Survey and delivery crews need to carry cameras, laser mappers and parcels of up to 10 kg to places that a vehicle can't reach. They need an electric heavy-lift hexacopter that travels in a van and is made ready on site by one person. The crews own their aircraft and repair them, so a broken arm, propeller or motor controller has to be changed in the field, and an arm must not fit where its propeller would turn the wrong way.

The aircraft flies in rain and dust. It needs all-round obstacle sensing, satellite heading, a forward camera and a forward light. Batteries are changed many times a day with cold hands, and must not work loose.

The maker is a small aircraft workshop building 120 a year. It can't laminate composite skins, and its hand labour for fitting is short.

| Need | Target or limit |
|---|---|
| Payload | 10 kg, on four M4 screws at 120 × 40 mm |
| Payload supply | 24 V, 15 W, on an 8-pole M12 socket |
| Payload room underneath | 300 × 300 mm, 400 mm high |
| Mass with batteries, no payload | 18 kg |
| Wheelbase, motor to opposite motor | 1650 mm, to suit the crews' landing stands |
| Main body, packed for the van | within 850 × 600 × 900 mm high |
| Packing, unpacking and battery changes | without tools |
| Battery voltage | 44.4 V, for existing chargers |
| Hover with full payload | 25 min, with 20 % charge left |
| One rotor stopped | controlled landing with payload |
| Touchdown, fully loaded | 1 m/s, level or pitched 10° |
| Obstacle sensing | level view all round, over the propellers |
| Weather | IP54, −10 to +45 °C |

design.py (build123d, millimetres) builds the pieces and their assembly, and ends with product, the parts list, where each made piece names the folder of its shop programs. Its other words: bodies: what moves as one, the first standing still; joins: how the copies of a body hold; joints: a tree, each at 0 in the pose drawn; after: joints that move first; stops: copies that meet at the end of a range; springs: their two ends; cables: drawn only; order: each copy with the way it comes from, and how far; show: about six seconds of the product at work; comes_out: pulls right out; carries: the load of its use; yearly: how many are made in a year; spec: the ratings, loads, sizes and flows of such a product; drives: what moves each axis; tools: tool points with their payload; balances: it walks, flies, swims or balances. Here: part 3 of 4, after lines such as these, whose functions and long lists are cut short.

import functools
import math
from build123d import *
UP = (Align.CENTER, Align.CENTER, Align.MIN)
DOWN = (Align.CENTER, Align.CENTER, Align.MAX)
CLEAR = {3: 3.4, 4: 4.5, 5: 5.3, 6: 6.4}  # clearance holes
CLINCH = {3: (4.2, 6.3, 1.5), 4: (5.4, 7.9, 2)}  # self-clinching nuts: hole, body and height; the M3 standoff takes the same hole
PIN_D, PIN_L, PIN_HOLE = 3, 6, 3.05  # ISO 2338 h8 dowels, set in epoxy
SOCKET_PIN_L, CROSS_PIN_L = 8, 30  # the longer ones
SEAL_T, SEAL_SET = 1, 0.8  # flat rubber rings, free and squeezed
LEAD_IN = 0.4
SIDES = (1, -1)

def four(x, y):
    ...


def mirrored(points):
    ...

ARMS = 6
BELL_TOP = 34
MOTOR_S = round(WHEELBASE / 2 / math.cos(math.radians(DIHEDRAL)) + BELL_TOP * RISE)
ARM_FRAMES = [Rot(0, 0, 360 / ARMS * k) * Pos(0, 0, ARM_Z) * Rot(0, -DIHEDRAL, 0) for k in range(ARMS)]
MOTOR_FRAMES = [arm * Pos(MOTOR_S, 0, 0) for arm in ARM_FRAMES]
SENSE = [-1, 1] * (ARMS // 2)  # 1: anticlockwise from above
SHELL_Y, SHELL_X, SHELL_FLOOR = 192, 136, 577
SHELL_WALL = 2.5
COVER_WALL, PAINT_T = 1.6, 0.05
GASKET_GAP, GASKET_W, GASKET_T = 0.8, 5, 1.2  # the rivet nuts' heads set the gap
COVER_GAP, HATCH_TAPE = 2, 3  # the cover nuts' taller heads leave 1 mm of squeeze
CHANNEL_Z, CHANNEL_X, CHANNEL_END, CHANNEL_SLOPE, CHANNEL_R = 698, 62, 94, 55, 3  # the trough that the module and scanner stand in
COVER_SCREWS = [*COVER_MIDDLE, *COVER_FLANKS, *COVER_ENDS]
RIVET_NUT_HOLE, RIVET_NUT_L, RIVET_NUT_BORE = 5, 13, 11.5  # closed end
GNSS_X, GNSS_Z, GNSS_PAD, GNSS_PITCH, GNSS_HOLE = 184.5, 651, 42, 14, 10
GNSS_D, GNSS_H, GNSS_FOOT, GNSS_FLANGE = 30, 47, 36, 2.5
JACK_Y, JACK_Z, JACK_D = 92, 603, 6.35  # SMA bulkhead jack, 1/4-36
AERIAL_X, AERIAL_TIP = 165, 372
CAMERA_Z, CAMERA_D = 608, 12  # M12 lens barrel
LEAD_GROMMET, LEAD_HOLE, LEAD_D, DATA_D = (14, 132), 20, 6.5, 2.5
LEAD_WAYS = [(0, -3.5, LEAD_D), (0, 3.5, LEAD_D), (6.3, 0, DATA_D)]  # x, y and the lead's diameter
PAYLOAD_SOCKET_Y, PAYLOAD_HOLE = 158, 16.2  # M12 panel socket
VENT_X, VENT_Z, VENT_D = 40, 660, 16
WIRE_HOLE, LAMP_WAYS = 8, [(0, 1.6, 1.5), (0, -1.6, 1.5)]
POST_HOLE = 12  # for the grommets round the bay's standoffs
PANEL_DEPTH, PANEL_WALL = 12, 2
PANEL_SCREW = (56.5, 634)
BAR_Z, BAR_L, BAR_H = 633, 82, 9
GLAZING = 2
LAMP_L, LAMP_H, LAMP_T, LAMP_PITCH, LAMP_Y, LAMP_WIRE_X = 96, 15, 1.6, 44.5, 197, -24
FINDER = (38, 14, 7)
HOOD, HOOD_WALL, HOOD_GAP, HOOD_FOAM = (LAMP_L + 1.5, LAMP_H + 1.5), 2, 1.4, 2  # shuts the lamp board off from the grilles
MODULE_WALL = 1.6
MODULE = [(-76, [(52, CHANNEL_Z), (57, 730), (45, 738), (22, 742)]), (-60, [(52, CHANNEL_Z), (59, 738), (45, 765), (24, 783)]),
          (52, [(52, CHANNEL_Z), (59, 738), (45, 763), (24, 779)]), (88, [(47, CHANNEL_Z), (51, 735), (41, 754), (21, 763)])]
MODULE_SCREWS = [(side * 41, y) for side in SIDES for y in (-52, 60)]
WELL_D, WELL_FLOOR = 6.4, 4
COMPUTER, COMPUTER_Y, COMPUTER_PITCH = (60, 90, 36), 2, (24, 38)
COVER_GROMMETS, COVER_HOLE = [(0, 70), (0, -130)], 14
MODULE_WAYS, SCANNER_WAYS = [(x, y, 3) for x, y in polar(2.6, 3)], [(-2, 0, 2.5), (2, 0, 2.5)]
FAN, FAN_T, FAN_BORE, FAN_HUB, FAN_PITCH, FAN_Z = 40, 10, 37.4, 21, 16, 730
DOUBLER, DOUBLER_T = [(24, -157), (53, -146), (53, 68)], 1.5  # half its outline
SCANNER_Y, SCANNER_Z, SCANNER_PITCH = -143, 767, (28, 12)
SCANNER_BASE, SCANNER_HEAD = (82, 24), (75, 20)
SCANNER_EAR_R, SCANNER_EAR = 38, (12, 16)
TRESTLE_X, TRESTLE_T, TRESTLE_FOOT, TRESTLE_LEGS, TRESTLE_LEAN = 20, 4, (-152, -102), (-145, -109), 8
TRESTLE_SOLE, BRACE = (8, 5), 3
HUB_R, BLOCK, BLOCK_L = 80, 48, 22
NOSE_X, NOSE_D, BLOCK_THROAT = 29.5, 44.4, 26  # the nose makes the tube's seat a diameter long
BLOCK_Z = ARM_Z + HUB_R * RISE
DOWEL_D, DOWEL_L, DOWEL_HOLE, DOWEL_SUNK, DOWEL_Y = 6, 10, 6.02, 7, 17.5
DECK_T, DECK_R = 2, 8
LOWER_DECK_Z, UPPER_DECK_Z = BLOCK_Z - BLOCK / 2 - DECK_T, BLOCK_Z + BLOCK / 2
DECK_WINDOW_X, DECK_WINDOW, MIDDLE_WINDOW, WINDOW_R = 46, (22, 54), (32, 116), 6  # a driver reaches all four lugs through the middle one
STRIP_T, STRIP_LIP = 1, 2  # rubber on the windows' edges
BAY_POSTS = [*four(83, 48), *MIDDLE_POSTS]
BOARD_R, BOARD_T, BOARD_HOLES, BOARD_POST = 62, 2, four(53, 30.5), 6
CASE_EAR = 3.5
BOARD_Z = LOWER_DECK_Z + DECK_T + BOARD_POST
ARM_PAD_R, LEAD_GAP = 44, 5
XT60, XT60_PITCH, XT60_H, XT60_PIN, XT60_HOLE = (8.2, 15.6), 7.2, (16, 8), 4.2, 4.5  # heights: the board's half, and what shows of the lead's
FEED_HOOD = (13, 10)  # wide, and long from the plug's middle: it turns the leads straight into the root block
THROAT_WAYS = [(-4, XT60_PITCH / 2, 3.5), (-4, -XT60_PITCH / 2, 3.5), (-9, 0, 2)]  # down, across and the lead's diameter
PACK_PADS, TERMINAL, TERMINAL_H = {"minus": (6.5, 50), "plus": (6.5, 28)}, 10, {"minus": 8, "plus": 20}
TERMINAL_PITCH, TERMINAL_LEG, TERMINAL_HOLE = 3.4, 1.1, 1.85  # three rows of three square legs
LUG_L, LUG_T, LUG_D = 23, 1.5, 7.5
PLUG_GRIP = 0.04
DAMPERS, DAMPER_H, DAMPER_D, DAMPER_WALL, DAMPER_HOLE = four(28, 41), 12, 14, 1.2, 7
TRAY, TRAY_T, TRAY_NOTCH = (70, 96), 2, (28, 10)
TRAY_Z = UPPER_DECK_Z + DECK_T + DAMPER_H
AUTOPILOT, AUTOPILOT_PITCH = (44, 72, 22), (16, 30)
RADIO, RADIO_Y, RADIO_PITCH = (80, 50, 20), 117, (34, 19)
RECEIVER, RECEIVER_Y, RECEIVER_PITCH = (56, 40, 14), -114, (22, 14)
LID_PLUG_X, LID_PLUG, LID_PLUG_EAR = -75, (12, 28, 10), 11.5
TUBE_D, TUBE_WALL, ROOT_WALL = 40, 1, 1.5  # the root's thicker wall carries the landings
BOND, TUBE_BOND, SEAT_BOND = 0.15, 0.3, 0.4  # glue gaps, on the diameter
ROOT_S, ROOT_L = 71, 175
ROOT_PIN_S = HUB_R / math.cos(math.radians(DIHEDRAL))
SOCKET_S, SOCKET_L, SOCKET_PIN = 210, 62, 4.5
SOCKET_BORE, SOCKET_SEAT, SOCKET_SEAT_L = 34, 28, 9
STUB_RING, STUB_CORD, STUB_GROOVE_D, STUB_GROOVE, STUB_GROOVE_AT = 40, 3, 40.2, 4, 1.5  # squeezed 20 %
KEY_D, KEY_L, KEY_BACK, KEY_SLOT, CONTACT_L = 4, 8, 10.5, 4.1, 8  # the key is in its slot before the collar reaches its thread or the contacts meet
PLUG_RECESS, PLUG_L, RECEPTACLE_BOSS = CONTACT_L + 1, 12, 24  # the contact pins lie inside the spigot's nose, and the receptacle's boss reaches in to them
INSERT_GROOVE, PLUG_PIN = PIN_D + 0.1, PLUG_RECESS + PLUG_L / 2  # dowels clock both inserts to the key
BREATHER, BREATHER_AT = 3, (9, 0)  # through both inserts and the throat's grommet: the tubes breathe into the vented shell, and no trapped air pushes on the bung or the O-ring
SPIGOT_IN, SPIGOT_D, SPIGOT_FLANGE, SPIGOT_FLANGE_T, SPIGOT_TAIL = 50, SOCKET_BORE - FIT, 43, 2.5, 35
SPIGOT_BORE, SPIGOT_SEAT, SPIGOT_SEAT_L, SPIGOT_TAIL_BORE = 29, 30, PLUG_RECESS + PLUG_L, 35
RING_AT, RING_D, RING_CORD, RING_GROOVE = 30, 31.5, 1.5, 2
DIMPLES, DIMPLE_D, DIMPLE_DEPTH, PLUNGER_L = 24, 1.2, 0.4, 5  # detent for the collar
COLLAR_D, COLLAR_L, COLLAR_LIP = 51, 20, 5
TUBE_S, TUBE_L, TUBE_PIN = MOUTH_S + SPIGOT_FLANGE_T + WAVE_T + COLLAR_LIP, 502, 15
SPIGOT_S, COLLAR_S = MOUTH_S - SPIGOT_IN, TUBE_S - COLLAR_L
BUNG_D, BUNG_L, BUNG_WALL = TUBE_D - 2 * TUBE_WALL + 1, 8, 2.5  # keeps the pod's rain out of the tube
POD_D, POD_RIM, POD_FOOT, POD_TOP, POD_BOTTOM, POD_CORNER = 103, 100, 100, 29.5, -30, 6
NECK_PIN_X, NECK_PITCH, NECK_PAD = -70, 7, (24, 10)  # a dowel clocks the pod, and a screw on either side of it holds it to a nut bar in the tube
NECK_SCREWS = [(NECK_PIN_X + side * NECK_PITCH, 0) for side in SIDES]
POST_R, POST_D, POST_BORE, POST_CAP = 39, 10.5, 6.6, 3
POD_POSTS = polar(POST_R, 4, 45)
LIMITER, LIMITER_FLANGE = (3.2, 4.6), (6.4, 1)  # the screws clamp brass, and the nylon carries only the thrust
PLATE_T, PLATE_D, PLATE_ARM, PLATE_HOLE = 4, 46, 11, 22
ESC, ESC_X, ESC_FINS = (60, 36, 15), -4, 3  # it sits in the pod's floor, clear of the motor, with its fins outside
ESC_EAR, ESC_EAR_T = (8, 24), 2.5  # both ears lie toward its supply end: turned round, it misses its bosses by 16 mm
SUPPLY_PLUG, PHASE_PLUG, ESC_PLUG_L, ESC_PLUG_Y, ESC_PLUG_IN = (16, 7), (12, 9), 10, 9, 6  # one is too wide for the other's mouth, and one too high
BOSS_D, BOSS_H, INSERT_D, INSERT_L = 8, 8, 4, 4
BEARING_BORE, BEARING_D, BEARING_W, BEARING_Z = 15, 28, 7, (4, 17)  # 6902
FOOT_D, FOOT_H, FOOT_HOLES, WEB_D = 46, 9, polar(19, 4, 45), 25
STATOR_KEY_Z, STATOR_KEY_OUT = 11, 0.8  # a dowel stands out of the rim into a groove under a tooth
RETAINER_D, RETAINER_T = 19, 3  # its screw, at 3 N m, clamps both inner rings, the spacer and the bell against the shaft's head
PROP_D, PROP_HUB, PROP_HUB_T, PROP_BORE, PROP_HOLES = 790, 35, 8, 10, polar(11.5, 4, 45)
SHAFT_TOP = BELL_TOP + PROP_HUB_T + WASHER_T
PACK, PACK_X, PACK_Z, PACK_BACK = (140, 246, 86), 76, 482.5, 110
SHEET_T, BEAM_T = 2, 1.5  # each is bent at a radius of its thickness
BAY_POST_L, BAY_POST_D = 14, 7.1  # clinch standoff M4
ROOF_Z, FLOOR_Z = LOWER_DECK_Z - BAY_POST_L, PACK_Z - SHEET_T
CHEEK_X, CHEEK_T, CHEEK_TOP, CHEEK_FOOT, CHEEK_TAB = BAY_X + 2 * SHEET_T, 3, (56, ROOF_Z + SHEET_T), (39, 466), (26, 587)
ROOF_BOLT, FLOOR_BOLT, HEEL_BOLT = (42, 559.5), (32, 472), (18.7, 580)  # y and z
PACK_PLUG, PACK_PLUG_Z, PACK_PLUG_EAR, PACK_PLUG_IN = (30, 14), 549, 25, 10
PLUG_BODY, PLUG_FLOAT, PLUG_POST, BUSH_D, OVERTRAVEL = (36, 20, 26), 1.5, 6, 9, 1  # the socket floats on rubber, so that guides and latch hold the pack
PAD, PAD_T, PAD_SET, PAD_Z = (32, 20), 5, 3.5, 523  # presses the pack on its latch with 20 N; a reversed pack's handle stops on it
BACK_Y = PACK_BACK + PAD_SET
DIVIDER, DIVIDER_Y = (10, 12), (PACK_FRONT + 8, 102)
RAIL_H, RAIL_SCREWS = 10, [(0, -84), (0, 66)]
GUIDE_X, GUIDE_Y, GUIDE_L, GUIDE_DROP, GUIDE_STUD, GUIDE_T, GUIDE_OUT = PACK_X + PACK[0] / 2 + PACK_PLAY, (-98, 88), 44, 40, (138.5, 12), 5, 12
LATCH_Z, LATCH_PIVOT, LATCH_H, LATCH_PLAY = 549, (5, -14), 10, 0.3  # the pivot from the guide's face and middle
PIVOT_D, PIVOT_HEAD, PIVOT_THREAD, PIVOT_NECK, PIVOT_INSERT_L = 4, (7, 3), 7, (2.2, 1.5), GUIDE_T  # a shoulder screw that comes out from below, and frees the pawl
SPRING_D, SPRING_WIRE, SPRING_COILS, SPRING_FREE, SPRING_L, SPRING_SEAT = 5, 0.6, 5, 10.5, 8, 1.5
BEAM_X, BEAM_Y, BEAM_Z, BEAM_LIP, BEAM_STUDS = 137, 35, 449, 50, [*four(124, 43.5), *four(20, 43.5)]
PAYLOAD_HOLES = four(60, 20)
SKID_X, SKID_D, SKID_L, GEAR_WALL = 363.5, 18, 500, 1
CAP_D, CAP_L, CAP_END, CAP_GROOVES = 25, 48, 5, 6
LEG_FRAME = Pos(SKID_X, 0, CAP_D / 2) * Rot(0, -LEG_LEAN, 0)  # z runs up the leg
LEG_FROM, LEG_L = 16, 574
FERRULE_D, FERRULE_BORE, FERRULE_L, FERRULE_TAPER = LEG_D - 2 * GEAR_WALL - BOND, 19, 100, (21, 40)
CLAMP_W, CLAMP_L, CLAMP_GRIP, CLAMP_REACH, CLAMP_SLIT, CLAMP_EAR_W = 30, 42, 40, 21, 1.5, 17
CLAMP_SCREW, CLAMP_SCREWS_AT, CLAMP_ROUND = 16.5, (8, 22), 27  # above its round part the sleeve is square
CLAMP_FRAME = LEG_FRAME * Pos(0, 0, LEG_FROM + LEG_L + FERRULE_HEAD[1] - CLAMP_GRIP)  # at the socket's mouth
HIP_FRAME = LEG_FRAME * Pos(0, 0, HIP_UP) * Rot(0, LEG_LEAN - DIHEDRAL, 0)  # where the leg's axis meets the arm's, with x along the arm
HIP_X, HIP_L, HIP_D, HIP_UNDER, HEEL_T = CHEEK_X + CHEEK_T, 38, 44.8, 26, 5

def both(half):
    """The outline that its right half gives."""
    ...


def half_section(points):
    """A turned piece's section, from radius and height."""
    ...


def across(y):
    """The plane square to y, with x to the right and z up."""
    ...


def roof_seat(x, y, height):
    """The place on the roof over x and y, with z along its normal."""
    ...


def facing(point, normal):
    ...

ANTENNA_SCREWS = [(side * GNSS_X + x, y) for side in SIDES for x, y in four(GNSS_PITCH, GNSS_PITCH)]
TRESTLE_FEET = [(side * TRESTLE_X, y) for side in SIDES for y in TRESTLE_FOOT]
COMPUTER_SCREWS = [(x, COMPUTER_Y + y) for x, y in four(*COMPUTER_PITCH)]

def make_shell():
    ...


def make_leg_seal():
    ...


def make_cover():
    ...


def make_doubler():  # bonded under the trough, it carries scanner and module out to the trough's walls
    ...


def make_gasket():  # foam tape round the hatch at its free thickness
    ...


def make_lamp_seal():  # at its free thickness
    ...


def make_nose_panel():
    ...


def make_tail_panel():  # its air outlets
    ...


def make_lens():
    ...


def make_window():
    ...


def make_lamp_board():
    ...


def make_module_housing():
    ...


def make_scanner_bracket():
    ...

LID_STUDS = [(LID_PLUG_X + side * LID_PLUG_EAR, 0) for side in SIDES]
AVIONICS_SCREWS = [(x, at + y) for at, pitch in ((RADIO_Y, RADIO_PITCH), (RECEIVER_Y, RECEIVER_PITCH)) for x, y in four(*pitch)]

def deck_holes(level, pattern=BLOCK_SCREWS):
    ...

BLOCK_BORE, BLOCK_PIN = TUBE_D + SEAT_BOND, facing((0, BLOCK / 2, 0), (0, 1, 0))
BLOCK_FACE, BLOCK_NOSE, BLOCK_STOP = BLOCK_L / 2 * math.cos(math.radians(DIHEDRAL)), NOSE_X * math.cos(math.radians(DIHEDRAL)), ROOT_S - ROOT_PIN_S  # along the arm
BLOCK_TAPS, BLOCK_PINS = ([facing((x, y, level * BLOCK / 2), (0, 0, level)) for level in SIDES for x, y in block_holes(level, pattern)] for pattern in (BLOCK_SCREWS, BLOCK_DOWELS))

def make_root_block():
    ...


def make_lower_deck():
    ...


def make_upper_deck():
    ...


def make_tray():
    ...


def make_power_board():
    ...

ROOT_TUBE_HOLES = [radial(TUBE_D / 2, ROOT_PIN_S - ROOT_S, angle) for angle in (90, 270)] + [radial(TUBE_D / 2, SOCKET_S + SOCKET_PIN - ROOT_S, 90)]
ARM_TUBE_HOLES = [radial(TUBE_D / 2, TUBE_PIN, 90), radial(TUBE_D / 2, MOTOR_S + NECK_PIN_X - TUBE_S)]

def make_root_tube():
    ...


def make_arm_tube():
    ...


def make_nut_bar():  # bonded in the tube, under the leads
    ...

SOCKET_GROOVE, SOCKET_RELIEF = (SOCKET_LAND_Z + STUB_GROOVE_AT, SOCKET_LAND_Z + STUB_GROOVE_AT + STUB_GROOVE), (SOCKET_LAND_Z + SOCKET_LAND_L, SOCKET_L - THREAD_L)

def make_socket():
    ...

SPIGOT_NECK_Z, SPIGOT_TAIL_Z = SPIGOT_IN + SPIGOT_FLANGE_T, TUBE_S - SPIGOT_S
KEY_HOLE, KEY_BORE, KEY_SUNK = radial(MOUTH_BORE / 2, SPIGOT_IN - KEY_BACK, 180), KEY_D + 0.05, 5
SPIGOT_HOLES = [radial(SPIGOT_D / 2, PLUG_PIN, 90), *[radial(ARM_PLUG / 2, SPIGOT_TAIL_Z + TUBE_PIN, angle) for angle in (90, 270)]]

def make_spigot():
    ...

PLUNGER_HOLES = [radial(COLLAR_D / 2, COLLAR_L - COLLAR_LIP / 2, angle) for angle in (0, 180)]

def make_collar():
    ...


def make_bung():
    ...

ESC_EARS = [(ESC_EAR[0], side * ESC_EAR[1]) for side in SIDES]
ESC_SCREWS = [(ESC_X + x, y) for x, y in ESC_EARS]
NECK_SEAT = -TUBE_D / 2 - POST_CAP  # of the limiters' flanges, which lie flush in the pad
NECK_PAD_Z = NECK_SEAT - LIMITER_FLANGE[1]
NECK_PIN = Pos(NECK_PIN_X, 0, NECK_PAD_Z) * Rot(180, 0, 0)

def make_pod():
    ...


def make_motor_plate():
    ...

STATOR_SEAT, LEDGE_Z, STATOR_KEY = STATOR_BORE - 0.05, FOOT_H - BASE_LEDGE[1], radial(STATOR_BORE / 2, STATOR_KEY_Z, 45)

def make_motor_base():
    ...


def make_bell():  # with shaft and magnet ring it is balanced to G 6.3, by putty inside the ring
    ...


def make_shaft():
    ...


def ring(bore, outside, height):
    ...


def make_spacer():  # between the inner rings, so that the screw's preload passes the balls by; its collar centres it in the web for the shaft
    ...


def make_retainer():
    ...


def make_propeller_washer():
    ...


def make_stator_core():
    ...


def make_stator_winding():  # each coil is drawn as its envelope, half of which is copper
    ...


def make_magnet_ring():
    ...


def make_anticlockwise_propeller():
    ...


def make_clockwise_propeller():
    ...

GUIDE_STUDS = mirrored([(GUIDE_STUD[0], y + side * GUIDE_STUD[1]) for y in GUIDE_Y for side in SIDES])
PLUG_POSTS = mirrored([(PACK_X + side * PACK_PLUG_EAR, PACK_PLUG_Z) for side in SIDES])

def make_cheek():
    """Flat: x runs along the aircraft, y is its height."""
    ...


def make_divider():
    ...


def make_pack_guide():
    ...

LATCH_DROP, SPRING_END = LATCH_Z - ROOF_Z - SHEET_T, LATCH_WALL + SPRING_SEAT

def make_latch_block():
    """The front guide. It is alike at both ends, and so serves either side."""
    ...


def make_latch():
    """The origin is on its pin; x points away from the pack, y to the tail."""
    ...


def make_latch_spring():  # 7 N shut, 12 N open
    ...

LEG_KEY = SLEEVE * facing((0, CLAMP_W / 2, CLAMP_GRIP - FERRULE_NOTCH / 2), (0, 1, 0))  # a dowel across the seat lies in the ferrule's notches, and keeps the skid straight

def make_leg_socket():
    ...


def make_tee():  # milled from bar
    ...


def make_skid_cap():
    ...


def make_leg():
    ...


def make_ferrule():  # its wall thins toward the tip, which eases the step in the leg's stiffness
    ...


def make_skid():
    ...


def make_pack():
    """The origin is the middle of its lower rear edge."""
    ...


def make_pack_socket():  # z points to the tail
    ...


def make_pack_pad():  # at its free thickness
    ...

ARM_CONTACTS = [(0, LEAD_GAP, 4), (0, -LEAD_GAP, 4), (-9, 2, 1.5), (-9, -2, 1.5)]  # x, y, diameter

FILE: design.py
def make_arm_receptacle():
    flange = 2.5
    with BuildPart() as receptacle:
        Cylinder((SOCKET_SEAT - 0.1) / 2, SOCKET_SEAT_L + 3, align=DOWN)
        Cylinder(SOCKET_BORE / 2 - 1, flange, align=UP)
        Cylinder(RECEPTACLE_BOSS / 2, flange + PLUG_RECESS, align=UP)
        chamfer(receptacle.edges().sort_by(Axis.Z)[-1], 0.8)
        for x, y, d in ARM_CONTACTS:
            with Locations((x, y, flange + PLUG_RECESS)):
                CounterSinkHole(d / 2, d / 2 + 0.6, CONTACT_L + 1)
        with Locations((*BREATHER_AT, flange + PLUG_RECESS)):
            Hole(BREATHER / 2)
        with Locations((0, TUBE_D / 2 - SOCKET_PIN_L - 0.3, SOCKET_PIN - SOCKET_SEAT_L + 2)):  # for the socket's dowel
            Box(INSERT_GROOVE, PIN_L, SOCKET_SEAT_L + 3, align=(Align.CENTER, Align.MIN, Align.MAX), mode=Mode.SUBTRACT)
    return receptacle.part


def make_arm_plug():
    with BuildPart() as plug:
        Cylinder((SPIGOT_SEAT - 0.1) / 2, PLUG_L, align=UP)
        for x, y, d in ARM_CONTACTS:
            with Locations((x, y, 0)):
                Cylinder(d / 2, CONTACT_L, align=DOWN)
        chamfer(plug.edges().group_by(Axis.Z)[0], LEAD_IN)
        with Locations((*BREATHER_AT, PLUG_L)):
            Hole(BREATHER / 2)
        with Locations((0, SPIGOT_D / 2 - PIN_L - 0.5, PLUG_PIN - PLUG_RECESS - 2)):  # for the spigot's dowel
            Box(INSERT_GROOVE, PIN_L, PLUG_L, align=(Align.CENTER, Align.MIN, Align.MIN), mode=Mode.SUBTRACT)
    return plug.part


def keyed(width, height):
    """The section of a plug's nose: two corners are cut, so that it goes in one way only."""
    return Face(Wire.make_polygon(both([(width / 2, -height / 2), (width / 2, height / 2 - 1.5), (width / 2 - 1.5, height / 2)])))


def plug_body(width, height, length, nose):
    """A lead's plug, whose nose hangs under z = 0."""
    with BuildPart() as plug:
        Box(width, height, length, align=UP)
        extrude(keyed(width - 2 + PLUG_GRIP, height - 2 + PLUG_GRIP), nose, dir=(0, 0, -1))
    return plug.part


def plug_hole(width, height, nose):
    return Solid.extrude(keyed(width - 2, height - 2), (0, 0, -nose - 0.5))


ESC_TOP = ESC[2] - ESC_FINS
SUPPLY_MOUTH, PHASE_MOUTH = (Rot(0, 0, turn) * Plane((ESC[0] / 2 - ESC_PLUG_L - 2, ESC_PLUG_Y, ESC_TOP + size[1] / 2), (0, -1, 0), (-1, 0, 0)).location
                             for turn, size in ((0, SUPPLY_PLUG), (180, PHASE_PLUG)))


def make_speed_controller():  # its ears lie under z = 0, the pod's underside
    with BuildPart() as esc:
        with BuildSketch(Plane.XY.offset(-ESC_FINS)):
            RectangleRounded(*ESC[:2], 4)
        extrude(amount=ESC[2])
        with GridLocations(0, 5, 1, 6):
            Box(ESC[0], 2.5, ESC_FINS, align=DOWN, mode=Mode.SUBTRACT)
        with BuildSketch():
            with Locations(*[(x, y - math.copysign(2, y)) for x, y in ESC_EARS]):
                RectangleRounded(10, 12, 2)
            with Locations(*ESC_EARS):
                Circle(CLEAR[3] / 2, mode=Mode.SUBTRACT)
        extrude(amount=-ESC_EAR_T)
        for at, size in ((SUPPLY_MOUTH, SUPPLY_PLUG), (PHASE_MOUTH, PHASE_PLUG)):
            with Locations(at):
                Box(*size, ESC_PLUG_L, align=DOWN)
            add(at * plug_hole(*size, ESC_PLUG_IN), mode=Mode.SUBTRACT)
    return esc.part


def make_controller_plug():
    return plug_body(*SUPPLY_PLUG, ESC_PLUG_L, ESC_PLUG_IN)


def make_phase_plug():
    return plug_body(*PHASE_PLUG, ESC_PLUG_L, ESC_PLUG_IN)


def make_limiter():
    with BuildPart() as limiter:
        Cylinder(LIMITER[1] / 2, POST_CAP, align=UP)
        Cylinder(LIMITER_FLANGE[0] / 2, LIMITER_FLANGE[1], align=DOWN)
        Hole(LIMITER[0] / 2)
    return limiter.part


def make_arm_outlet():
    with BuildPart() as outlet:
        Box(*XT60[::-1], XT60_H[0], align=UP)
        add(Pos(0, 0, XT60_H[0]) * plug_hole(*XT60[::-1], XT60_H[1]), mode=Mode.SUBTRACT)
        with GridLocations(XT60_PITCH, 0, 2, 1):
            Cylinder(XT60_PIN / 2, BOARD_T + 1, align=DOWN)
    return outlet.part


def make_feed_plug():  # its leads leave toward -y
    with BuildPart() as plug:
        add(plug_body(*XT60[::-1], XT60_H[1], XT60_H[1]))
        Box(*FEED_HOOD, XT60_H[1], align=(Align.CENTER, Align.MAX, Align.MIN))
    return plug.part


def make_terminal(pole):
    with BuildPart() as terminal:
        Box(TERMINAL, TERMINAL, TERMINAL_H[pole], align=UP)
        with Locations((0, 0, TERMINAL_H[pole])):
            Hole(5 / 2, 7.5)
        with GridLocations(TERMINAL_PITCH, TERMINAL_PITCH, 3, 3):
            Box(TERMINAL_LEG, TERMINAL_LEG, BOARD_T + 1, align=DOWN)
    return terminal.part


def make_lug():  # its barrel points to +y
    with BuildPart() as lug:
        with BuildSketch():
            SlotCenterPoint((0, 3), (0, 6), TERMINAL)
            Circle(CLEAR[5] / 2, mode=Mode.SUBTRACT)
        extrude(amount=LUG_T)
        with BuildSketch(Plane((0, LUG_L, LUG_D / 2), (1, 0, 0), (0, -1, 0))):
            Circle(LUG_D / 2)
        extrude(amount=LUG_L - 8)
    return lug.part


def make_lid_socket():
    with BuildPart() as socket:
        with BuildSketch():
            SlotCenterToCenter(2 * LID_PLUG_EAR, 8)
            with Locations((LID_PLUG_EAR, 0), (-LID_PLUG_EAR, 0)):
                Circle(CLEAR[3] / 2, mode=Mode.SUBTRACT)
        extrude(amount=2)
        Box(*LID_PLUG, align=UP)
        add(Pos(0, 0, LID_PLUG[2]) * plug_hole(*LID_PLUG[:2], ESC_PLUG_IN), mode=Mode.SUBTRACT)
    return socket.part


def make_lid_plug():
    return plug_body(*LID_PLUG, ESC_PLUG_IN)


def make_fan():  # blows toward -z; frame and rotor are drawn as one
    with BuildPart() as fan:
        with BuildSketch():
            RectangleRounded(FAN, FAN, 3)
            Circle(FAN_BORE / 2, mode=Mode.SUBTRACT)
            Circle(FAN_HUB / 2)
            with Locations(*four(FAN_PITCH, FAN_PITCH)):
                Circle(CLEAR[3] / 2, mode=Mode.SUBTRACT)
        extrude(amount=FAN_T)
        with Locations((0, 0, FAN_T / 2)):
            with PolarLocations((FAN_BORE + FAN_HUB) / 4, 7):
                Box((FAN_BORE - FAN_HUB) / 2 + 1.5, FAN_T, 0.8, rotation=(50, 0, 0))
    return fan.part


def case(size, pitch, fins=0, from_above=False):
    """An electronics case that stands on z = 0, with four M3 holes beneath or four sunk holes right through."""
    with BuildPart() as unit:
        with BuildSketch():
            RectangleRounded(*size[:2], 3)
        extrude(amount=size[2])
        chamfer(unit.faces().sort_by(Axis.Z)[-1].edges(), 1)
        if fins:
            with Locations((0, 0, size[2])):
                with GridLocations(size[0] / (fins + 1), 0, fins, 1):
                    Box(size[0] / (fins + 1) - 2, size[1], size[2] / 4, align=DOWN, mode=Mode.SUBTRACT)
        with Locations(*[(x, y, size[2] * from_above) for x, y in four(*pitch)]):
            if from_above:
                CounterBoreHole(CLEAR[3] / 2, WELL_D / 2, size[2] - CASE_EAR)
            else:
                Cylinder(3 / 2, 6, align=UP, mode=Mode.SUBTRACT)
    return unit.part


def make_flight_controller():
    return case(AUTOPILOT, AUTOPILOT_PITCH)


def make_radio():
    return case(RADIO, RADIO_PITCH, 10, from_above=True)


def make_receiver():
    return case(RECEIVER, RECEIVER_PITCH, from_above=True)


def make_computer():
    return case(COMPUTER, COMPUTER_PITCH, 9)


def make_scanner():
    (base, low), (head, high) = SCANNER_BASE, SCANNER_HEAD
    with BuildPart() as scanner:
        with BuildSketch():
            Circle(base / 2)
            with Locations((0, base / 4)):
                RectangleRounded(base - 8, base / 2 - 6, 8)
        extrude(amount=low - 1.5)
        chamfer(scanner.faces().sort_by(Axis.Z)[-1].edges(), 1)
        with BuildSketch():  # ears of its base
            with PolarLocations(SCANNER_EAR_R, 4, 45):
                RectangleRounded(SCANNER_EAR[0], SCANNER_EAR[1], 3)
        extrude(amount=low - 8)
        Cylinder(head / 2 - 2, low, align=UP)
        with Locations((0, 0, low)):
            Cylinder(head / 2, high, align=UP)
        fillet(scanner.faces().sort_by(Axis.Z)[-1].edges(), 3)
        with Locations(*four(*SCANNER_PITCH)):
            Cylinder(3 / 2, 6, align=UP, mode=Mode.SUBTRACT)
    return scanner.part


def make_satellite_antenna():
    with BuildPart() as antenna:
        with BuildSketch():
            RectangleRounded(GNSS_FOOT, GNSS_FOOT, 4)
            with Locations(*four(GNSS_PITCH, GNSS_PITCH)):
                Circle(3.2 / 2, mode=Mode.SUBTRACT)
        extrude(amount=GNSS_FLANGE)
        Cylinder(GNSS_D / 2, GNSS_H, align=UP)
        fillet(antenna.faces().sort_by(Axis.Z)[-1].edges(), 2)
    return antenna.part


JACK_OUT, JACK_NUT_T = 9, 2


def make_jack():  # z points out of the wall
    with BuildPart() as jack:
        with BuildSketch(Plane.XY.offset(-SHELL_WALL - SEAL_SET)):
            RegularPolygon(4.75, 6, major_radius=False)
        extrude(amount=-2.5)
        with Locations((0, 0, -SHELL_WALL - 8)):
            Cylinder(JACK_D / 2, SHELL_WALL + 8 + JACK_OUT, align=UP)
    return jack.part


AERIAL_NUT, KNUCKLE_D, KNUCKLE_W, KNUCKLE_PIN = (13, 7), 13, 11.6, 4

def make_radio_aerial():
    """Screws onto its jack along +x and hangs from a knuckle."""
    reach, drop, start = AERIAL_X - SHELL_X, JACK_Z - AERIAL_TIP, JACK_NUT_T + 1
    with BuildPart() as aerial:
        loft([Plane((reach, 0, -z)) * Face(Wire.make_circle(r)) for z, r in ((0, 5.5), (0.4 * drop, 5.5), (0.7 * drop, 3), (drop, 1.2))], ruled=True)
        for d, length in (AERIAL_NUT, (10, reach - start)):
            with BuildSketch(Plane.YZ.offset(start)):
                Circle(d / 2)
            extrude(amount=length)
        for d, width in ((KNUCKLE_D, KNUCKLE_W), (KNUCKLE_PIN, KNUCKLE_W + 1.5)):
            with Locations((reach, 0, 0)):
                Cylinder(d / 2, width, rotation=(90, 0, 0))
        with BuildSketch(Plane.YZ.offset(start)):
            Circle(JACK_D / 2)
        extrude(amount=JACK_OUT - start, mode=Mode.SUBTRACT)
    return aerial.part


def make_camera():  # z points out of the wall
    with BuildPart() as camera:
        with Locations((0, 0, -SHELL_WALL - SEAL_SET)):
            Box(19, 19, 14, align=DOWN)
            Cylinder(CAMERA_D / 2, SEAL_SET + SHELL_WALL + 2, align=UP)
        with Locations((0, 0, 2)):
            Hole(4, 0.6)
    return camera.part


def make_range_finder():
    with BuildPart() as finder:
        Box(*FINDER, align=DOWN)
        with Locations((9, 0, 0), (-9, 0, 0)):
            Hole(4, 1)
    return finder.part


def make_payload_socket():  # M12 A-coded panel socket in an M16 x 1.5 housing
    with BuildPart() as socket:
        Cylinder(10, 4, align=UP)
        Cylinder(8, 15, align=DOWN)
        with BuildSketch(Plane.XY.offset(4)):
            Circle(6)
            Circle(4.2, mode=Mode.SUBTRACT)
        extrude(amount=-9, mode=Mode.SUBTRACT)
    return socket.part


def make_vent():
    with BuildPart() as vent:
        Cylinder(VENT_D / 2 + 3, 0.4, align=UP)
    return vent.part


def make_damper():  # a hollow ball, buttoned into deck and tray. Four at 0.3 N/mm put the 96 g on them at 18 Hz, under the rotors' 31 to 110
    neck, middle = DAMPER_HOLE / 2, DAMPER_H / 2
    with BuildPart() as damper:
        with Locations((0, 0, middle)):
            Sphere(DAMPER_D / 2)
            Box(DAMPER_D, DAMPER_D, DAMPER_H, mode=Mode.INTERSECT)
        for end in SIDES:
            button = [(0, -1), (neck + 2, -1), (neck + 2, 0), (neck + 0.2, 0), (neck + 0.2, DECK_T), (neck + 1.2, DECK_T), (neck, DECK_T + 2), (0, DECK_T + 2)]
            revolve(half_section([(r, middle + end * (middle + z)) for r, z in button]), Axis.Z)
        with Locations((0, 0, middle)):
            Sphere(DAMPER_D / 2 - DAMPER_WALL, arc_size1=-55, arc_size2=55, mode=Mode.SUBTRACT)
            Cylinder(neck - DAMPER_WALL, 2 * DAMPER_H, mode=Mode.SUBTRACT)
    return damper.part


# ---- Standard parts
def make_grommet(hole, panel, ways, squeeze=0.5):
    r, neck = hole / 2, hole / 2 + squeeze
    with BuildPart() as grommet:  # it is tight in the panel and on its leads, and the lip that is pushed through is tapered
        revolve(half_section([(0, 2), (r + 2, 2), (r + 2, 0), (neck, 0), (neck, -panel), (r + 1.2, -panel), (r, -panel - 2), (0, -panel - 2)]), Axis.Z)
        for x, y, lead in ways:
            with Locations((x, y)):
                Hole(0.48 * lead)
    return grommet.part


def make_edge_strip(width, length):  # a length of U section, bent round a deck's window
    with BuildPart() as strip:
        with BuildSketch(Plane.XY.offset(-STRIP_T)):
            RectangleRounded(width + 2 * STRIP_LIP, length + 2 * STRIP_LIP, WINDOW_R + STRIP_LIP)
            RectangleRounded(width - 2 * STRIP_T, length - 2 * STRIP_T, WINDOW_R - STRIP_T, mode=Mode.SUBTRACT)
        extrude(amount=DECK_T + 2 * STRIP_T)
        with BuildSketch():
            Rectangle(2 * width, 2 * length)
            RectangleRounded(width, length, WINDOW_R, mode=Mode.SUBTRACT)
        extrude(amount=DECK_T, mode=Mode.SUBTRACT)
    return strip.part


SCREW_HEADS = {"ISO7380": {3: (5.7, 1.65, 2), 4: (7.6, 2.2, 2.5), 5: (9.5, 2.75, 3), 6: (10.5, 3.3, 4)}, "ISO4762": {3: (5.5, 3, 2.5), 4: (7, 4, 3)},
               "ISO10642": {4: (8.96, 2.48, 2.5)}, "TAPPING": {2.2: (4.2, 1.8, 1.4), 2.9: (5.5, 2.4, 1.8)}}


@functools.cache
def make_screw(name):
    standard, size = name.split()
    d, length = map(float, size.lstrip("M").split("x"))
    head, high, key = SCREW_HEADS[standard][d]
    r, top = head / 2, high * (standard != "ISO10642")
    crown = {"ISO7380": [(d / 2, 0), (r, 0), (r, 0.15 * high), (0.85 * r, 0.5 * high), (0.45 * r, high)], "ISO4762": [(d / 2, 0), (r, 0), (r, 0.9 * high), (0.9 * r, high)],
             "ISO10642": [(d / 2, -high), (r, 0)], "TAPPING": [(d / 2, 0), (r, 0), (r, 0.5 * high), (0.65 * r, high)]}[standard]
    tip = [(0.1 * d, -length), (d / 2, 0.8 * d - length)] if standard == "TAPPING" else [(0.39 * d, -length), (d / 2, 0.12 * d - length)]
    with BuildPart() as screw:
        revolve(half_section([(0, -length), *tip, *crown, (0, top)]), Axis.Z)
        with BuildSketch(Plane.XY.offset(top)):
            RegularPolygon(key / 2, 6, major_radius=False)
        extrude(amount=-0.6 * high, mode=Mode.SUBTRACT)
    return screw.part


def make_latch_pin():  # the shoulder's end lies on z = 0, and the thread under it
    (head, high), (neck, free) = PIVOT_HEAD, PIVOT_NECK
    outline = [(0, -PIVOT_THREAD), (1.2, -PIVOT_THREAD), (3 / 2, 0.3 - PIVOT_THREAD), (3 / 2, -free), (neck / 2, -free), (neck / 2, 0), (PIVOT_D / 2, 0), (PIVOT_D / 2, GUIDE_DROP),
               (head / 2, GUIDE_DROP), (head / 2, GUIDE_DROP + high), (0, GUIDE_DROP + high)]
    with BuildPart() as screw:
        revolve(half_section(outline), Axis.Z)
        with BuildSketch(Plane.XY.offset(GUIDE_DROP + high)):
            RegularPolygon(1, 6, major_radius=False)
        extrude(amount=-high / 2, mode=Mode.SUBTRACT)
    return screw.part


def make_nut(d, flats, high, collar=0):
    with BuildPart() as nut:
        with BuildSketch():
            RegularPolygon(flats / 2, 6, major_radius=False)
        extrude(amount=high)
        if collar:
            Cylinder(flats / 2 - 0.2, high + collar, align=UP)
        Hole(d / 2)
    return nut.part


def make_pin(d, length):
    with BuildPart() as pin:
        Cylinder(d / 2, length, align=UP)
        chamfer(pin.edges().filter_by(GeomType.CIRCLE), d / 10)
    return pin.part


def make_rivet_nut(head):
    with BuildPart() as nut:
        Cylinder(4, head, align=UP)
        Cylinder(RIVET_NUT_HOLE / 2, RIVET_NUT_L, align=DOWN)
        Hole(3 / 2, RIVET_NUT_BORE)
    return nut.part


def make_clinch_nut(d):
    hole, body, high = CLINCH[d]
    with BuildPart() as nut:
        Cylinder(body / 2, high, align=UP)
        Cylinder(hole / 2, 0.9, align=DOWN)
        Hole(d / 2)
    return nut.part


def make_insert(length):
    with BuildPart() as insert:
        Cylinder(INSERT_D / 2, length, align=DOWN)
        Hole(3 / 2)
    return insert.part


def make_ball_plunger():
    with BuildPart() as plunger:
        Cylinder(3 / 2, PLUNGER_L, align=UP)
        with Locations((0, 0, 0.35)):
            Sphere(0.75)
        with Locations((0, 0, PLUNGER_L)):
            Box(3, 0.4, 1, mode=Mode.SUBTRACT)
    return plunger.part


def make_o_ring(bore, cord):
    with BuildPart() as seal:
        Torus((bore + cord) / 2, cord / 2)
    return seal.part


def make_rod(d, length):
    with BuildPart() as rod:
        Cylinder(d / 2, length, align=UP)
    return rod.part


# ---- Where every copy stands
FLIP, HALF_TURNS = Rot(180, 0, 0), [Rot(0, 0, 0), Rot(0, 0, 180)]
FACE_Y = -SHELL_Y - PANEL_DEPTH
COVER_UNDER, BOARD_TOP = CHANNEL_Z - COVER_WALL, BOARD_Z + BOARD_T
DECK_TOP, TRAY_TOP = UPPER_DECK_Z + DECK_T, TRAY_Z + TRAY_T
FLANGE_X = CHEEK_X - SHEET_T
LATCHES = [Pos(side * (GUIDE_X + LATCH_PIVOT[0]), GUIDE_Y[0] + LATCH_PIVOT[1], LATCH_Z) * Rot(0, 180 * (side < 0), 0) for side in SIDES]
PIVOTS = [tuple(at.position)[:2] for at in LATCHES]
SPRING_AT = facing((SPRING_END - SPRING_L, -LATCH_PIVOT[1], 0), (1, 0, 0))
ESC_FRAME = Pos(ESC_X, 0, POD_BOTTOM)
BLOCKS = [Rot(0, 0, 360 / ARMS * k) * Pos(HUB_R, 0, BLOCK_Z) for k in range(ARMS)]
DOUBLER_Z, FAN_Y = COVER_UNDER - BOND - DOUBLER_T, MODULE[-1][0] - MODULE_WALL


def upright(points, z, y=0):
    return [Pos(u, y + v, z) for u, v in points]


def hanging(points, z, y=0):
    return [at * FLIP for at in upright(points, z, y)]


def either_side(*places):
    return [turn * at for turn in HALF_TURNS for at in places]


def on_front(y, *points):
    """Places that face the nose, from x and z."""
    return [across(y).location * Pos(*point) for point in points]


def on_back(y, *points):
    return [at * FLIP for at in on_front(y, *points)]


def on_flanks(x, out, *points):
    """Places on both sides of the bay that face outward (1) or inward (-1), from y and z."""
    return either_side(*[facing((x, y, z), (out, 0, 0)) for y, z in mirrored(points)])


def along_arms(s, at=Pos(), keyed=False):
    """A place on each arm's axis. The key lies below on clockwise arms and above on the others, so they can't be swapped."""
    return [arm * Pos(s, 0, 0) * Rot(0, 90, 0) * Rot(0, 0, 180 * (keyed and sense < 0)) * at for arm, sense in zip(ARM_FRAMES, SENSE)]


def on_motors(*places):
    return [motor * at for motor in MOTOR_FRAMES for at in places]


def sunk(depth):
    return Pos(0, 0, -depth)


AT = {
    "Cover nut": [roof_seat(x, y, 0) for x, y in COVER_SCREWS],
    "Rivet nut": either_side(*on_front(-SHELL_Y, *mirrored([PANEL_SCREW]))) + upright(ANTENNA_SCREWS, GNSS_Z),
    "Cover screw": [roof_seat(x, y, COVER_GAP + COVER_WALL + PAINT_T) for x, y in COVER_SCREWS],
    "Panel screw": either_side(*on_front(FACE_Y + 2, *mirrored([PANEL_SCREW]))),
    "Vent": either_side(*on_front(-SHELL_Y, *mirrored([(VENT_X, VENT_Z)]))),
    "Camera": on_front(-SHELL_Y, (0, CAMERA_Z)),
    "Lens": on_front(FACE_Y + GLAZING, (0, BAR_Z)),
    "Window": on_front(FACE_Y, (0, VENT_Z)),
    "Range finder": on_front(FACE_Y + PANEL_WALL, (0, VENT_Z + 1)),
    "Lamp board": on_front(LAMP_T - LAMP_Y, (0, BAR_Z)),
    "Lamp screw": on_back(LAMP_T - LAMP_Y, *mirrored([(LAMP_PITCH, BAR_Z)])),
    "Lamp seal": on_back(-SHELL_Y - HOOD_GAP, (0, BAR_Z)),
    "Jack": [facing((side * SHELL_X, JACK_Y, JACK_Z), (side, 0, 0)) for side in SIDES],
    "Radio aerial": [Pos(side * SHELL_X, JACK_Y, JACK_Z) * turn for side, turn in zip(SIDES, HALF_TURNS)],
    "Antenna gasket": either_side(Pos(GNSS_X, 0, GNSS_Z)),
    "Satellite antenna": either_side(Pos(GNSS_X, 0, GNSS_Z + GASKET_GAP)),
    "Antenna screw": upright(ANTENNA_SCREWS, GNSS_Z + GASKET_GAP + GNSS_FLANGE),
    "Lamp grommet": on_front(-SHELL_Y, (LAMP_WIRE_X, BAR_Z)),
    "Finder grommet": on_front(-SHELL_Y, (0, VENT_Z)),
    "Post grommet": hanging(BAY_POSTS, SHELL_FLOOR),
    "Lead grommet": [at * turn for at, turn in zip(hanging(mirrored([LEAD_GROMMET]), SHELL_FLOOR), HALF_TURNS)],
    "Payload socket": hanging([(0, PAYLOAD_SOCKET_Y)], SHELL_FLOOR - SEAL_SET),
    "Payload socket nut": upright([(0, PAYLOAD_SOCKET_Y)], SHELL_FLOOR + SHELL_WALL),
    "Module grommet": upright(COVER_GROMMETS[:1], CHANNEL_Z),
    "Scanner grommet": upright(COVER_GROMMETS[1:], CHANNEL_Z),
    "Computer": upright([(0, COMPUTER_Y)], CHANNEL_Z),
    "Computer screw": hanging(COMPUTER_SCREWS, DOUBLER_Z),
    "Fan": on_front(FAN_Y, (0, FAN_Z)),
    "Fan screw": on_back(MODULE[-1][0], *[(x, FAN_Z + z) for x, z in four(FAN_PITCH, FAN_PITCH)]),
    "Fan nut": on_front(FAN_Y - FAN_T, *[(x, FAN_Z + z) for x, z in four(FAN_PITCH, FAN_PITCH)]),
    "Module screw": upright(MODULE_SCREWS, CHANNEL_Z + WELL_FLOOR),
    "Module nut": upright(MODULE_SCREWS, CHANNEL_Z),
    "Bracket screw": hanging(TRESTLE_FEET, DOUBLER_Z),
    "Bracket nut": upright(TRESTLE_FEET, CHANNEL_Z + TRESTLE_SOLE[1]),
    "Scanner": upright([(0, SCANNER_Y)], SCANNER_Z),
    "Scanner screw": hanging(four(*SCANNER_PITCH), SCANNER_Z - TRESTLE_T, SCANNER_Y),

    "Root block": BLOCKS,
    "Lower deck screw": hanging(deck_holes(-1), LOWER_DECK_Z),
    "Upper deck screw": upright(deck_holes(1), DECK_TOP),
    "Deck pin": [block * at * sunk(DOWEL_SUNK) for block in BLOCKS for at in BLOCK_PINS],
    "Throat grommet": along_arms(ROOT_PIN_S - BLOCK_FACE, FLIP),
    "Side strip": upright(mirrored([(DECK_WINDOW_X, 0)]), UPPER_DECK_Z),
    "Middle strip": upright([(0, 0)], UPPER_DECK_Z),
    "Board post": upright(BOARD_HOLES, LOWER_DECK_Z),
    "Board screw": upright(BOARD_HOLES, BOARD_TOP),
    "Arm outlet": [Rot(0, 0, 360 / ARMS * k) * Pos(ARM_PAD_R, 0, BOARD_TOP) * Rot(0, 0, 90) for k in range(ARMS)],
    "Feed plug": [Rot(0, 0, 360 / ARMS * k) * Pos(ARM_PAD_R, 0, BOARD_TOP + XT60_H[0]) * Rot(0, 0, 90) for k in range(ARMS)],
    **{f"{pole.capitalize()} terminal": upright(mirrored([at]), BOARD_TOP) for pole, at in PACK_PADS.items()},
    **{name: [at for pole, pad in PACK_PADS.items() for at in upright(mirrored([pad]), BOARD_TOP + TERMINAL_H[pole] + over)] for name, over in (("Lug", 0), ("Lug screw", LUG_T))},
    "Lid stud": upright(LID_STUDS, UPPER_DECK_Z),
    "Lid nut": upright(LID_STUDS, DECK_TOP + 2),
    "Damper": upright(DAMPERS, DECK_TOP),
    "Controller screw": hanging(four(*AUTOPILOT_PITCH), TRAY_Z),
    "Radio nut": hanging(AVIONICS_SCREWS, UPPER_DECK_Z),
    "Radio screw": upright(AVIONICS_SCREWS, DECK_TOP + CASE_EAR),

    "Root tube": along_arms(ROOT_S, keyed=True),
    "Root pin": [block * BLOCK_PIN * sunk(PIN_L) for block in BLOCKS],
    "Socket": along_arms(SOCKET_S, keyed=True),
    "Socket pin": along_arms(ROOT_S, ROOT_TUBE_HOLES[2] * sunk(SOCKET_PIN_L), keyed=True),
    "Stub seal": along_arms(SOCKET_S + sum(SOCKET_GROOVE) / 2),
    "Arm receptacle": along_arms(SOCKET_S + SOCKET_SEAT_L, keyed=True),
    "Spigot": along_arms(SPIGOT_S, keyed=True),
    "Arm plug": along_arms(SPIGOT_S + PLUG_RECESS, keyed=True),
    "Plug pin": along_arms(SPIGOT_S, SPIGOT_HOLES[0] * sunk(PIN_L + 0.2), keyed=True),
    "Key": along_arms(SPIGOT_S, KEY_HOLE * sunk(KEY_SUNK), keyed=True),
    "Wave spring": along_arms(SPIGOT_S + SPIGOT_NECK_Z),
    "O-ring": along_arms(SPIGOT_S + RING_AT + RING_GROOVE / 2),
    "Collar": along_arms(COLLAR_S),
    "Ball plunger": [collar * at * sunk((COLLAR_D - TUBE_D) / 2 - 0.1) for collar in along_arms(COLLAR_S) for at in PLUNGER_HOLES],
    "Arm tube": along_arms(TUBE_S),
    "Bung": along_arms(TUBE_S + TUBE_L - BUNG_L),
    "Spigot pin": along_arms(TUBE_S, ARM_TUBE_HOLES[0] * sunk(PIN_L)),
    "Nut bar": along_arms(MOTOR_S + NECK_PIN_X),
    "Pod pin": on_motors(NECK_PIN * sunk(PIN_L)),
    "Neck screw": on_motors(*hanging(NECK_SCREWS, NECK_PAD_Z)),

    "Motor": MOTOR_FRAMES,
    "Motor plate": on_motors(sunk(PLATE_T)),
    "Foot screw": on_motors(*hanging(FOOT_HOLES, -PLATE_T)),
    "Speed controller": on_motors(ESC_FRAME),
    "Controller plug": on_motors(ESC_FRAME * SUPPLY_MOUTH),
    "Phase plug": on_motors(ESC_FRAME * PHASE_MOUTH),
    "Pod insert": on_motors(*hanging(ESC_SCREWS, POD_BOTTOM)),
    "Speed controller screw": on_motors(*hanging(ESC_SCREWS, POD_BOTTOM - ESC_EAR_T)),
    "Limiter": on_motors(*upright(POD_POSTS, -PLATE_T - POST_CAP), *upright(NECK_SCREWS, NECK_SEAT)),
    "Pod screw": on_motors(*hanging(POD_POSTS, -PLATE_T - POST_CAP - LIMITER_FLANGE[1])),
    "Stator key": on_motors(STATOR_KEY * sunk(PIN_L - STATOR_KEY_OUT)),
    "Bearing": on_motors(*[Pos(0, 0, z) for z in BEARING_Z]),
    "Spacer": on_motors(Pos(0, 0, BEARING_Z[0] + BEARING_W)),
    "Retainer": on_motors(Pos(0, 0, BEARING_Z[0] - RETAINER_T)),
    "Retainer screw": on_motors(Pos(0, 0, BEARING_Z[0] - RETAINER_T) * FLIP),
    "Clockwise propeller": on_motors(Pos(0, 0, BELL_TOP))[0::2],
    "Anticlockwise propeller": on_motors(Pos(0, 0, BELL_TOP))[1::2],
    "Propeller washer": on_motors(Pos(0, 0, BELL_TOP + PROP_HUB_T)),
    "Propeller screw": on_motors(*upright(PROP_HOLES, SHAFT_TOP)),

    "Bay post": upright(BAY_POSTS, ROOF_Z),
    "Bay screw": upright(BAY_POSTS, LOWER_DECK_Z + DECK_T),
    **{name: [Pos(side * GUIDE_X, y, ROOF_Z + SHEET_T) * turn for side, turn in zip(SIDES, HALF_TURNS)] for name, y in zip(("Latch block", "Pack guide"), GUIDE_Y)},
    "Latch": LATCHES,
    "Latch spring": [at * SPRING_AT for at in LATCHES],
    "Latch pin": hanging(PIVOTS, ROOF_Z + SHEET_T),
    "Latch insert": upright(PIVOTS, ROOF_Z + SHEET_T + PIVOT_INSERT_L),
    "Guide stud": upright(GUIDE_STUDS, ROOF_Z),
    "Guide nut": upright(GUIDE_STUDS, ROOF_Z + SHEET_T + GUIDE_T),
    "Pack socket": on_back(BACK_Y + SHEET_T, *mirrored([(PACK_X, PACK_PLUG_Z)])),
    "Socket post": on_back(BACK_Y, *PLUG_POSTS),
    "Socket bush": on_back(BACK_Y + SHEET_T, *PLUG_POSTS),
    "Socket washer": on_back(BACK_Y + PLUG_POST, *PLUG_POSTS),
    "Socket screw": on_back(BACK_Y + PLUG_POST + 1, *PLUG_POSTS),
    "Pack pad": on_front(BACK_Y, *mirrored([(PACK_X, PAD_Z)])),
    "Pack seal": on_front(BACK_Y, *mirrored([(PACK_X, PACK_PLUG_Z)])),
    "Rail screw": hanging(RAIL_SCREWS, FLOOR_Z),
    "Divider": upright([(0, y) for y in DIVIDER_Y], PACK_Z),
    "Divider screw": upright([(0, y) for y in DIVIDER_Y], ROOF_Z + SHEET_T) + hanging([(0, y) for y in DIVIDER_Y], FLOOR_Z),
    "Beam stud": hanging(BEAM_STUDS, PACK_Z),
    "Beam nut": hanging(BEAM_STUDS, FLOOR_Z - BEAM_T),
    "Payload nut": upright(PAYLOAD_HOLES, BEAM_Z + BEAM_T),
    "Cheek": either_side(Plane((CHEEK_X, 0, 0), (0, 1, 0), (1, 0, 0)).location),
    "Roof stud": on_flanks(FLANGE_X, 1, ROOF_BOLT),
    "Roof nut": on_flanks(HIP_X, 1, ROOF_BOLT),
    "Floor bolt": on_flanks(HIP_X, 1, FLOOR_BOLT),
    "Floor nut": on_flanks(FLANGE_X, -1, FLOOR_BOLT),
    "Heel nut": on_flanks(CHEEK_X, -1, HEEL_BOLT),
    "Pack": upright(mirrored([(PACK_X, PACK_BACK)]), PACK_Z),

    "Leg socket": either_side(HIP_FRAME),
    "Leg key": either_side(HIP_FRAME * LEG_KEY * sunk(CROSS_PIN_L)),
    "Heel screw": on_flanks(HIP_X + HEEL_T, 1, HEEL_BOLT),
    "Clamp screw": either_side(*[CLAMP_FRAME * facing((CLAMP_SCREW, -CLAMP_EAR_W / 2, z), (0, -1, 0)) for z in CLAMP_SCREWS_AT]),
    "Leg": either_side(LEG_FRAME * Pos(0, 0, LEG_FROM)),
    "Ferrule": either_side(LEG_FRAME * Pos(0, 0, LEG_FROM + LEG_L - FERRULE_L)),
    "Tee": either_side(LEG_FRAME),
    "Skid": either_side(LEG_FRAME * Pos(0, SKID_L / 2, 0) * Rot(90, 0, 0)),
    "Skid cap": either_side(*[Pos(SKID_X, side * (SKID_L / 2 + CAP_END - CAP_L), CAP_D / 2) * Rot(-90 * side, 0, 30) for side in SIDES]),
}

if __name__ == "__main__":
    button = {size: make_screw(f"ISO7380 {size}") for size in ("M3x6", "M3x8", "M3x10", "M3x12", "M3x14", "M3x16", "M3x20", "M4x12", "M5x8", "M6x12")}
    lock_nut, clinch_nut = {3: make_nut(3, 5.5, 2.4, 1.6), 4: make_nut(4, 7, 3.2, 1.8)}, {d: make_clinch_nut(d) for d in CLINCH}
    pin, socket_pin, cross_pin, key = make_pin(PIN_D, PIN_L), make_pin(PIN_D, SOCKET_PIN_L), make_pin(PIN_D, CROSS_PIN_L), make_pin(KEY_D, KEY_L)
    rivet_nut, cover_nut, vent, jack, jack_nut = make_rivet_nut(GASKET_GAP), make_rivet_nut(COVER_GAP), make_vent(), make_jack(), make_nut(JACK_D, 8, JACK_NUT_T)
    aerial, antenna, inside = make_radio_aerial(), make_satellite_antenna(), sunk(SHELL_WALL + SEAL_SET)
    lead_grommet, post_grommet = make_grommet(LEAD_HOLE, SHELL_WALL, LEAD_WAYS), make_grommet(POST_HOLE, SHELL_WALL, [(0, 0, BAY_POST_D)], squeeze=0.3)
    block, board_post, damper, root_tube, socket, receptacle = make_root_block(), ring(3, CLINCH[3][0], DECK_T + BOARD_POST), make_damper(), make_root_tube(), make_socket(), make_arm_receptacle()
    arm_outlet, feed_plug, lug, stub_seal, leg_seal = make_arm_outlet(), make_feed_plug(), make_lug(), make_o_ring(STUB_RING, STUB_CORD), make_leg_seal()
    dowel, throat_grommet, side_strip = make_pin(DOWEL_D, DOWEL_L), make_grommet(BLOCK_THROAT, BLOCK_FACE + BLOCK_STOP, [*THROAT_WAYS, (*BREATHER_AT, BREATHER)]), make_edge_strip(*DECK_WINDOW)
    nut_bar, phase_plug, ferrule, latch_pin, latch_insert = make_nut_bar(), make_phase_plug(), make_ferrule(), make_latch_pin(), make_insert(PIVOT_INSERT_L)
    spigot, plug, o_ring, collar, plunger, arm_tube, bung = make_spigot(), make_arm_plug(), make_o_ring(RING_D, RING_CORD), make_collar(), make_ball_plunger(), make_arm_tube(), make_bung()
    pod, plate, esc, esc_plug, limiter, insert, base = make_pod(), make_motor_plate(), make_speed_controller(), make_controller_plug(), make_limiter(), make_insert(INSERT_L), make_motor_base()
    core, winding, magnets, bell, shaft = make_stator_core(), make_stator_winding(), make_magnet_ring(), make_bell(), make_shaft()
    outer_ring, inner_ring, spacer = ring(19.7, BEARING_D, BEARING_W), ring(BEARING_BORE, 19.2, BEARING_W), make_spacer()
    retainer, washer, clockwise, anticlockwise = make_retainer(), make_propeller_washer(), make_clockwise_propeller(), make_anticlockwise_propeller()
    bay_post, guide, pack_socket, divider, pad = ring(4, BAY_POST_D, BAY_POST_L), make_pack_guide(), make_pack_socket(), make_divider(), make_pack_pad()
    latch_block, latch, spring = make_latch_block(), make_latch(), make_latch_spring()
    cheek, pack, leg_socket, leg, tee, skid, cap = make_cheek(), make_pack(), make_leg_socket(), make_leg(), make_tee(), make_skid(), make_skid_cap()
    assembly = Compound(children=[
        Pos() * make_shell(),  # Shell-1
        Pos() * make_cover(),  # Cover-1

        Pos(0, 0, DOUBLER_Z) * make_doubler(),  # Doubler-1
        Pos() * make_gasket(),  # Gasket-1
        *[at * rivet_nut for at in AT["Rivet nut"]],  # Rivet nut
        *[at * cover_nut for at in AT["Cover nut"]],  # Cover nut
        *[at * button["M3x14"] for at in AT["Cover screw"]],  # Cover screw
        HALF_TURNS[0] * make_nose_panel(),  # Nose panel-1
        HALF_TURNS[1] * make_tail_panel(),  # Tail panel-1
        *[at * button["M3x20"] for at in AT["Panel screw"]],  # Panel screw
        *[at * vent for at in AT["Vent"]],  # Vent
        AT["Camera"][0] * make_camera(),  # Camera-1
        AT["Camera"][0] * ring(CAMERA_D, 15, 2),  # Camera ring-1
        AT["Camera"][0] * inside * ring(CAMERA_D, 17, SEAL_T),  # Camera seal-1
        AT["Lamp grommet"][0] * make_grommet(WIRE_HOLE, SHELL_WALL, LAMP_WAYS),  # Lamp grommet-1
        AT["Finder grommet"][0] * make_grommet(WIRE_HOLE, SHELL_WALL, [(0, 0, 3)]),  # Finder grommet-1
        AT["Lens"][0] * make_lens(),  # Lens-1
        AT["Window"][0] * make_window(),  # Window-1
        AT["Range finder"][0] * make_range_finder(),  # Range finder-1
        AT["Lamp board"][0] * make_lamp_board(),  # Lamp board-1
        *[at * make_screw("TAPPING 2.2x6.5") for at in AT["Lamp screw"]],  # Lamp screw
        AT["Lamp seal"][0] * make_lamp_seal(),  # Lamp seal-1
        *[at * jack for at in AT["Jack"]],  # Jack
        *[at * inside * ring(JACK_D, 9.5, SEAL_T) for at in AT["Jack"]],  # Jack seal
        *[at * jack_nut for at in AT["Jack"]],  # Jack nut
        *[at * aerial for at in AT["Radio aerial"]],  # Radio aerial
        *[at * antenna for at in AT["Satellite antenna"]],  # Satellite antenna
        *[at * ring(GNSS_HOLE + 4, GNSS_HOLE + 4 + 2 * GASKET_W, GASKET_T) for at in AT["Antenna gasket"]],  # Antenna gasket
        *[at * button["M3x12"] for at in AT["Antenna screw"]],  # Antenna screw
        *[at * post_grommet for at in AT["Post grommet"]],  # Post grommet
        *[at * lead_grommet for at in AT["Lead grommet"]],  # Lead grommet
        AT["Payload socket"][0] * make_payload_socket(),  # Payload socket-1
        AT["Payload socket"][0] * FLIP * ring(16, 20, SEAL_T),  # Payload seal-1
        AT["Payload socket nut"][0] * make_nut(16, 19, 3),  # Payload socket nut-1
        AT["Module grommet"][0] * make_grommet(COVER_HOLE, COVER_WALL, MODULE_WAYS),  # Module grommet-1
        AT["Scanner grommet"][0] * make_grommet(COVER_HOLE, COVER_WALL, SCANNER_WAYS),  # Scanner grommet-1
        AT["Computer"][0] * make_computer(),  # Computer-1
        *[at * button["M3x8"] for at in AT["Computer screw"]],  # Computer screw
        Pos() * make_module_housing(),  # Module housing-1
        AT["Fan"][0] * make_fan(),  # Fan-1
        *[at * button["M3x16"] for at in AT["Fan screw"]],  # Fan screw
        *[at * lock_nut[3] for at in AT["Fan nut"]],  # Fan nut
        Pos() * make_scanner_bracket(),  # Scanner bracket-1
        *[at * button["M3x12"] for at in AT["Module screw"]],  # Module screw
        *[at * rivet_nut for at in AT["Module nut"]],  # Module nut
        *[at * button["M3x14"] for at in AT["Bracket screw"]],  # Bracket screw
        *[at * lock_nut[3] for at in AT["Bracket nut"]],  # Bracket nut
        AT["Scanner"][0] * make_scanner(),  # Scanner-1
        *[at * button["M3x8"] for at in AT["Scanner screw"]],  # Scanner screw

        Pos(0, 0, LOWER_DECK_Z) * make_lower_deck(),  # Lower deck-1
        Pos(0, 0, UPPER_DECK_Z) * make_upper_deck(),  # Upper deck-1
        *[at * block for at in AT["Root block"]],  # Root block
        *[at * button["M3x8"] for at in AT["Lower deck screw"]],  # Lower deck screw
        *[at * button["M3x8"] for at in AT["Upper deck screw"]],  # Upper deck screw
        *[at * dowel for at in AT["Deck pin"]],  # Deck pin
        *[at * throat_grommet for at in AT["Throat grommet"]],  # Throat grommet
        *[at * side_strip for at in AT["Side strip"]],  # Side strip
        AT["Middle strip"][0] * make_edge_strip(*MIDDLE_WINDOW),  # Middle strip-1
        *[at * board_post for at in AT["Board post"]],  # Board post
        Pos(0, 0, BOARD_Z) * make_power_board(),  # Power board-1
        *[at * button["M3x6"] for at in AT["Board screw"]],  # Board screw
        *[at * arm_outlet for at in AT["Arm outlet"]],  # Arm outlet
        *[at * feed_plug for at in AT["Feed plug"]],  # Feed plug
        *[at * make_terminal("minus") for at in AT["Minus terminal"]],  # Minus terminal
        *[at * make_terminal("plus") for at in AT["Plus terminal"]],  # Plus terminal
        *[at * lug for at in AT["Lug"]],  # Lug
        *[at * button["M5x8"] for at in AT["Lug screw"]],  # Lug screw
        *[at * make_rod(3, 10) for at in AT["Lid stud"]],  # Lid stud
        Pos(LID_PLUG_X, 0, DECK_TOP) * make_lid_socket(),  # Lid socket-1
        *[at * lock_nut[3] for at in AT["Lid nut"]],  # Lid nut
        Pos(LID_PLUG_X, 0, DECK_TOP + LID_PLUG[2]) * make_lid_plug(),  # Lid plug-1
        *[at * damper for at in AT["Damper"]],  # Damper
        Pos(0, 0, TRAY_Z) * make_tray(),  # Tray-1
        Pos(0, 0, TRAY_TOP) * make_flight_controller(),  # Flight controller-1
        *[at * button["M3x6"] for at in AT["Controller screw"]],  # Controller screw
        Pos(0, RADIO_Y, DECK_TOP) * make_radio(),  # Radio-1
        Pos(0, RECEIVER_Y, DECK_TOP) * make_receiver(),  # Receiver-1
        *[at * clinch_nut[3] for at in AT["Radio nut"]],  # Radio nut
        *[at * button["M3x8"] for at in AT["Radio screw"]],  # Radio screw

        *[at * root_tube for at in AT["Root tube"]],  # Root tube
        *[at * pin for at in AT["Root pin"]],  # Root pin
        *[at * socket for at in AT["Socket"]],  # Socket
        *[at * socket_pin for at in AT["Socket pin"]],  # Socket pin
        *[at * stub_seal for at in AT["Stub seal"]],  # Stub seal
        *[at * receptacle for at in AT["Arm receptacle"]],  # Arm receptacle
        *[at * spigot for at in AT["Spigot"]],  # Spigot
        *[at * plug for at in AT["Arm plug"]],  # Arm plug
        *[at * pin for at in AT["Plug pin"]],  # Plug pin
        *[at * key for at in AT["Key"]],  # Key
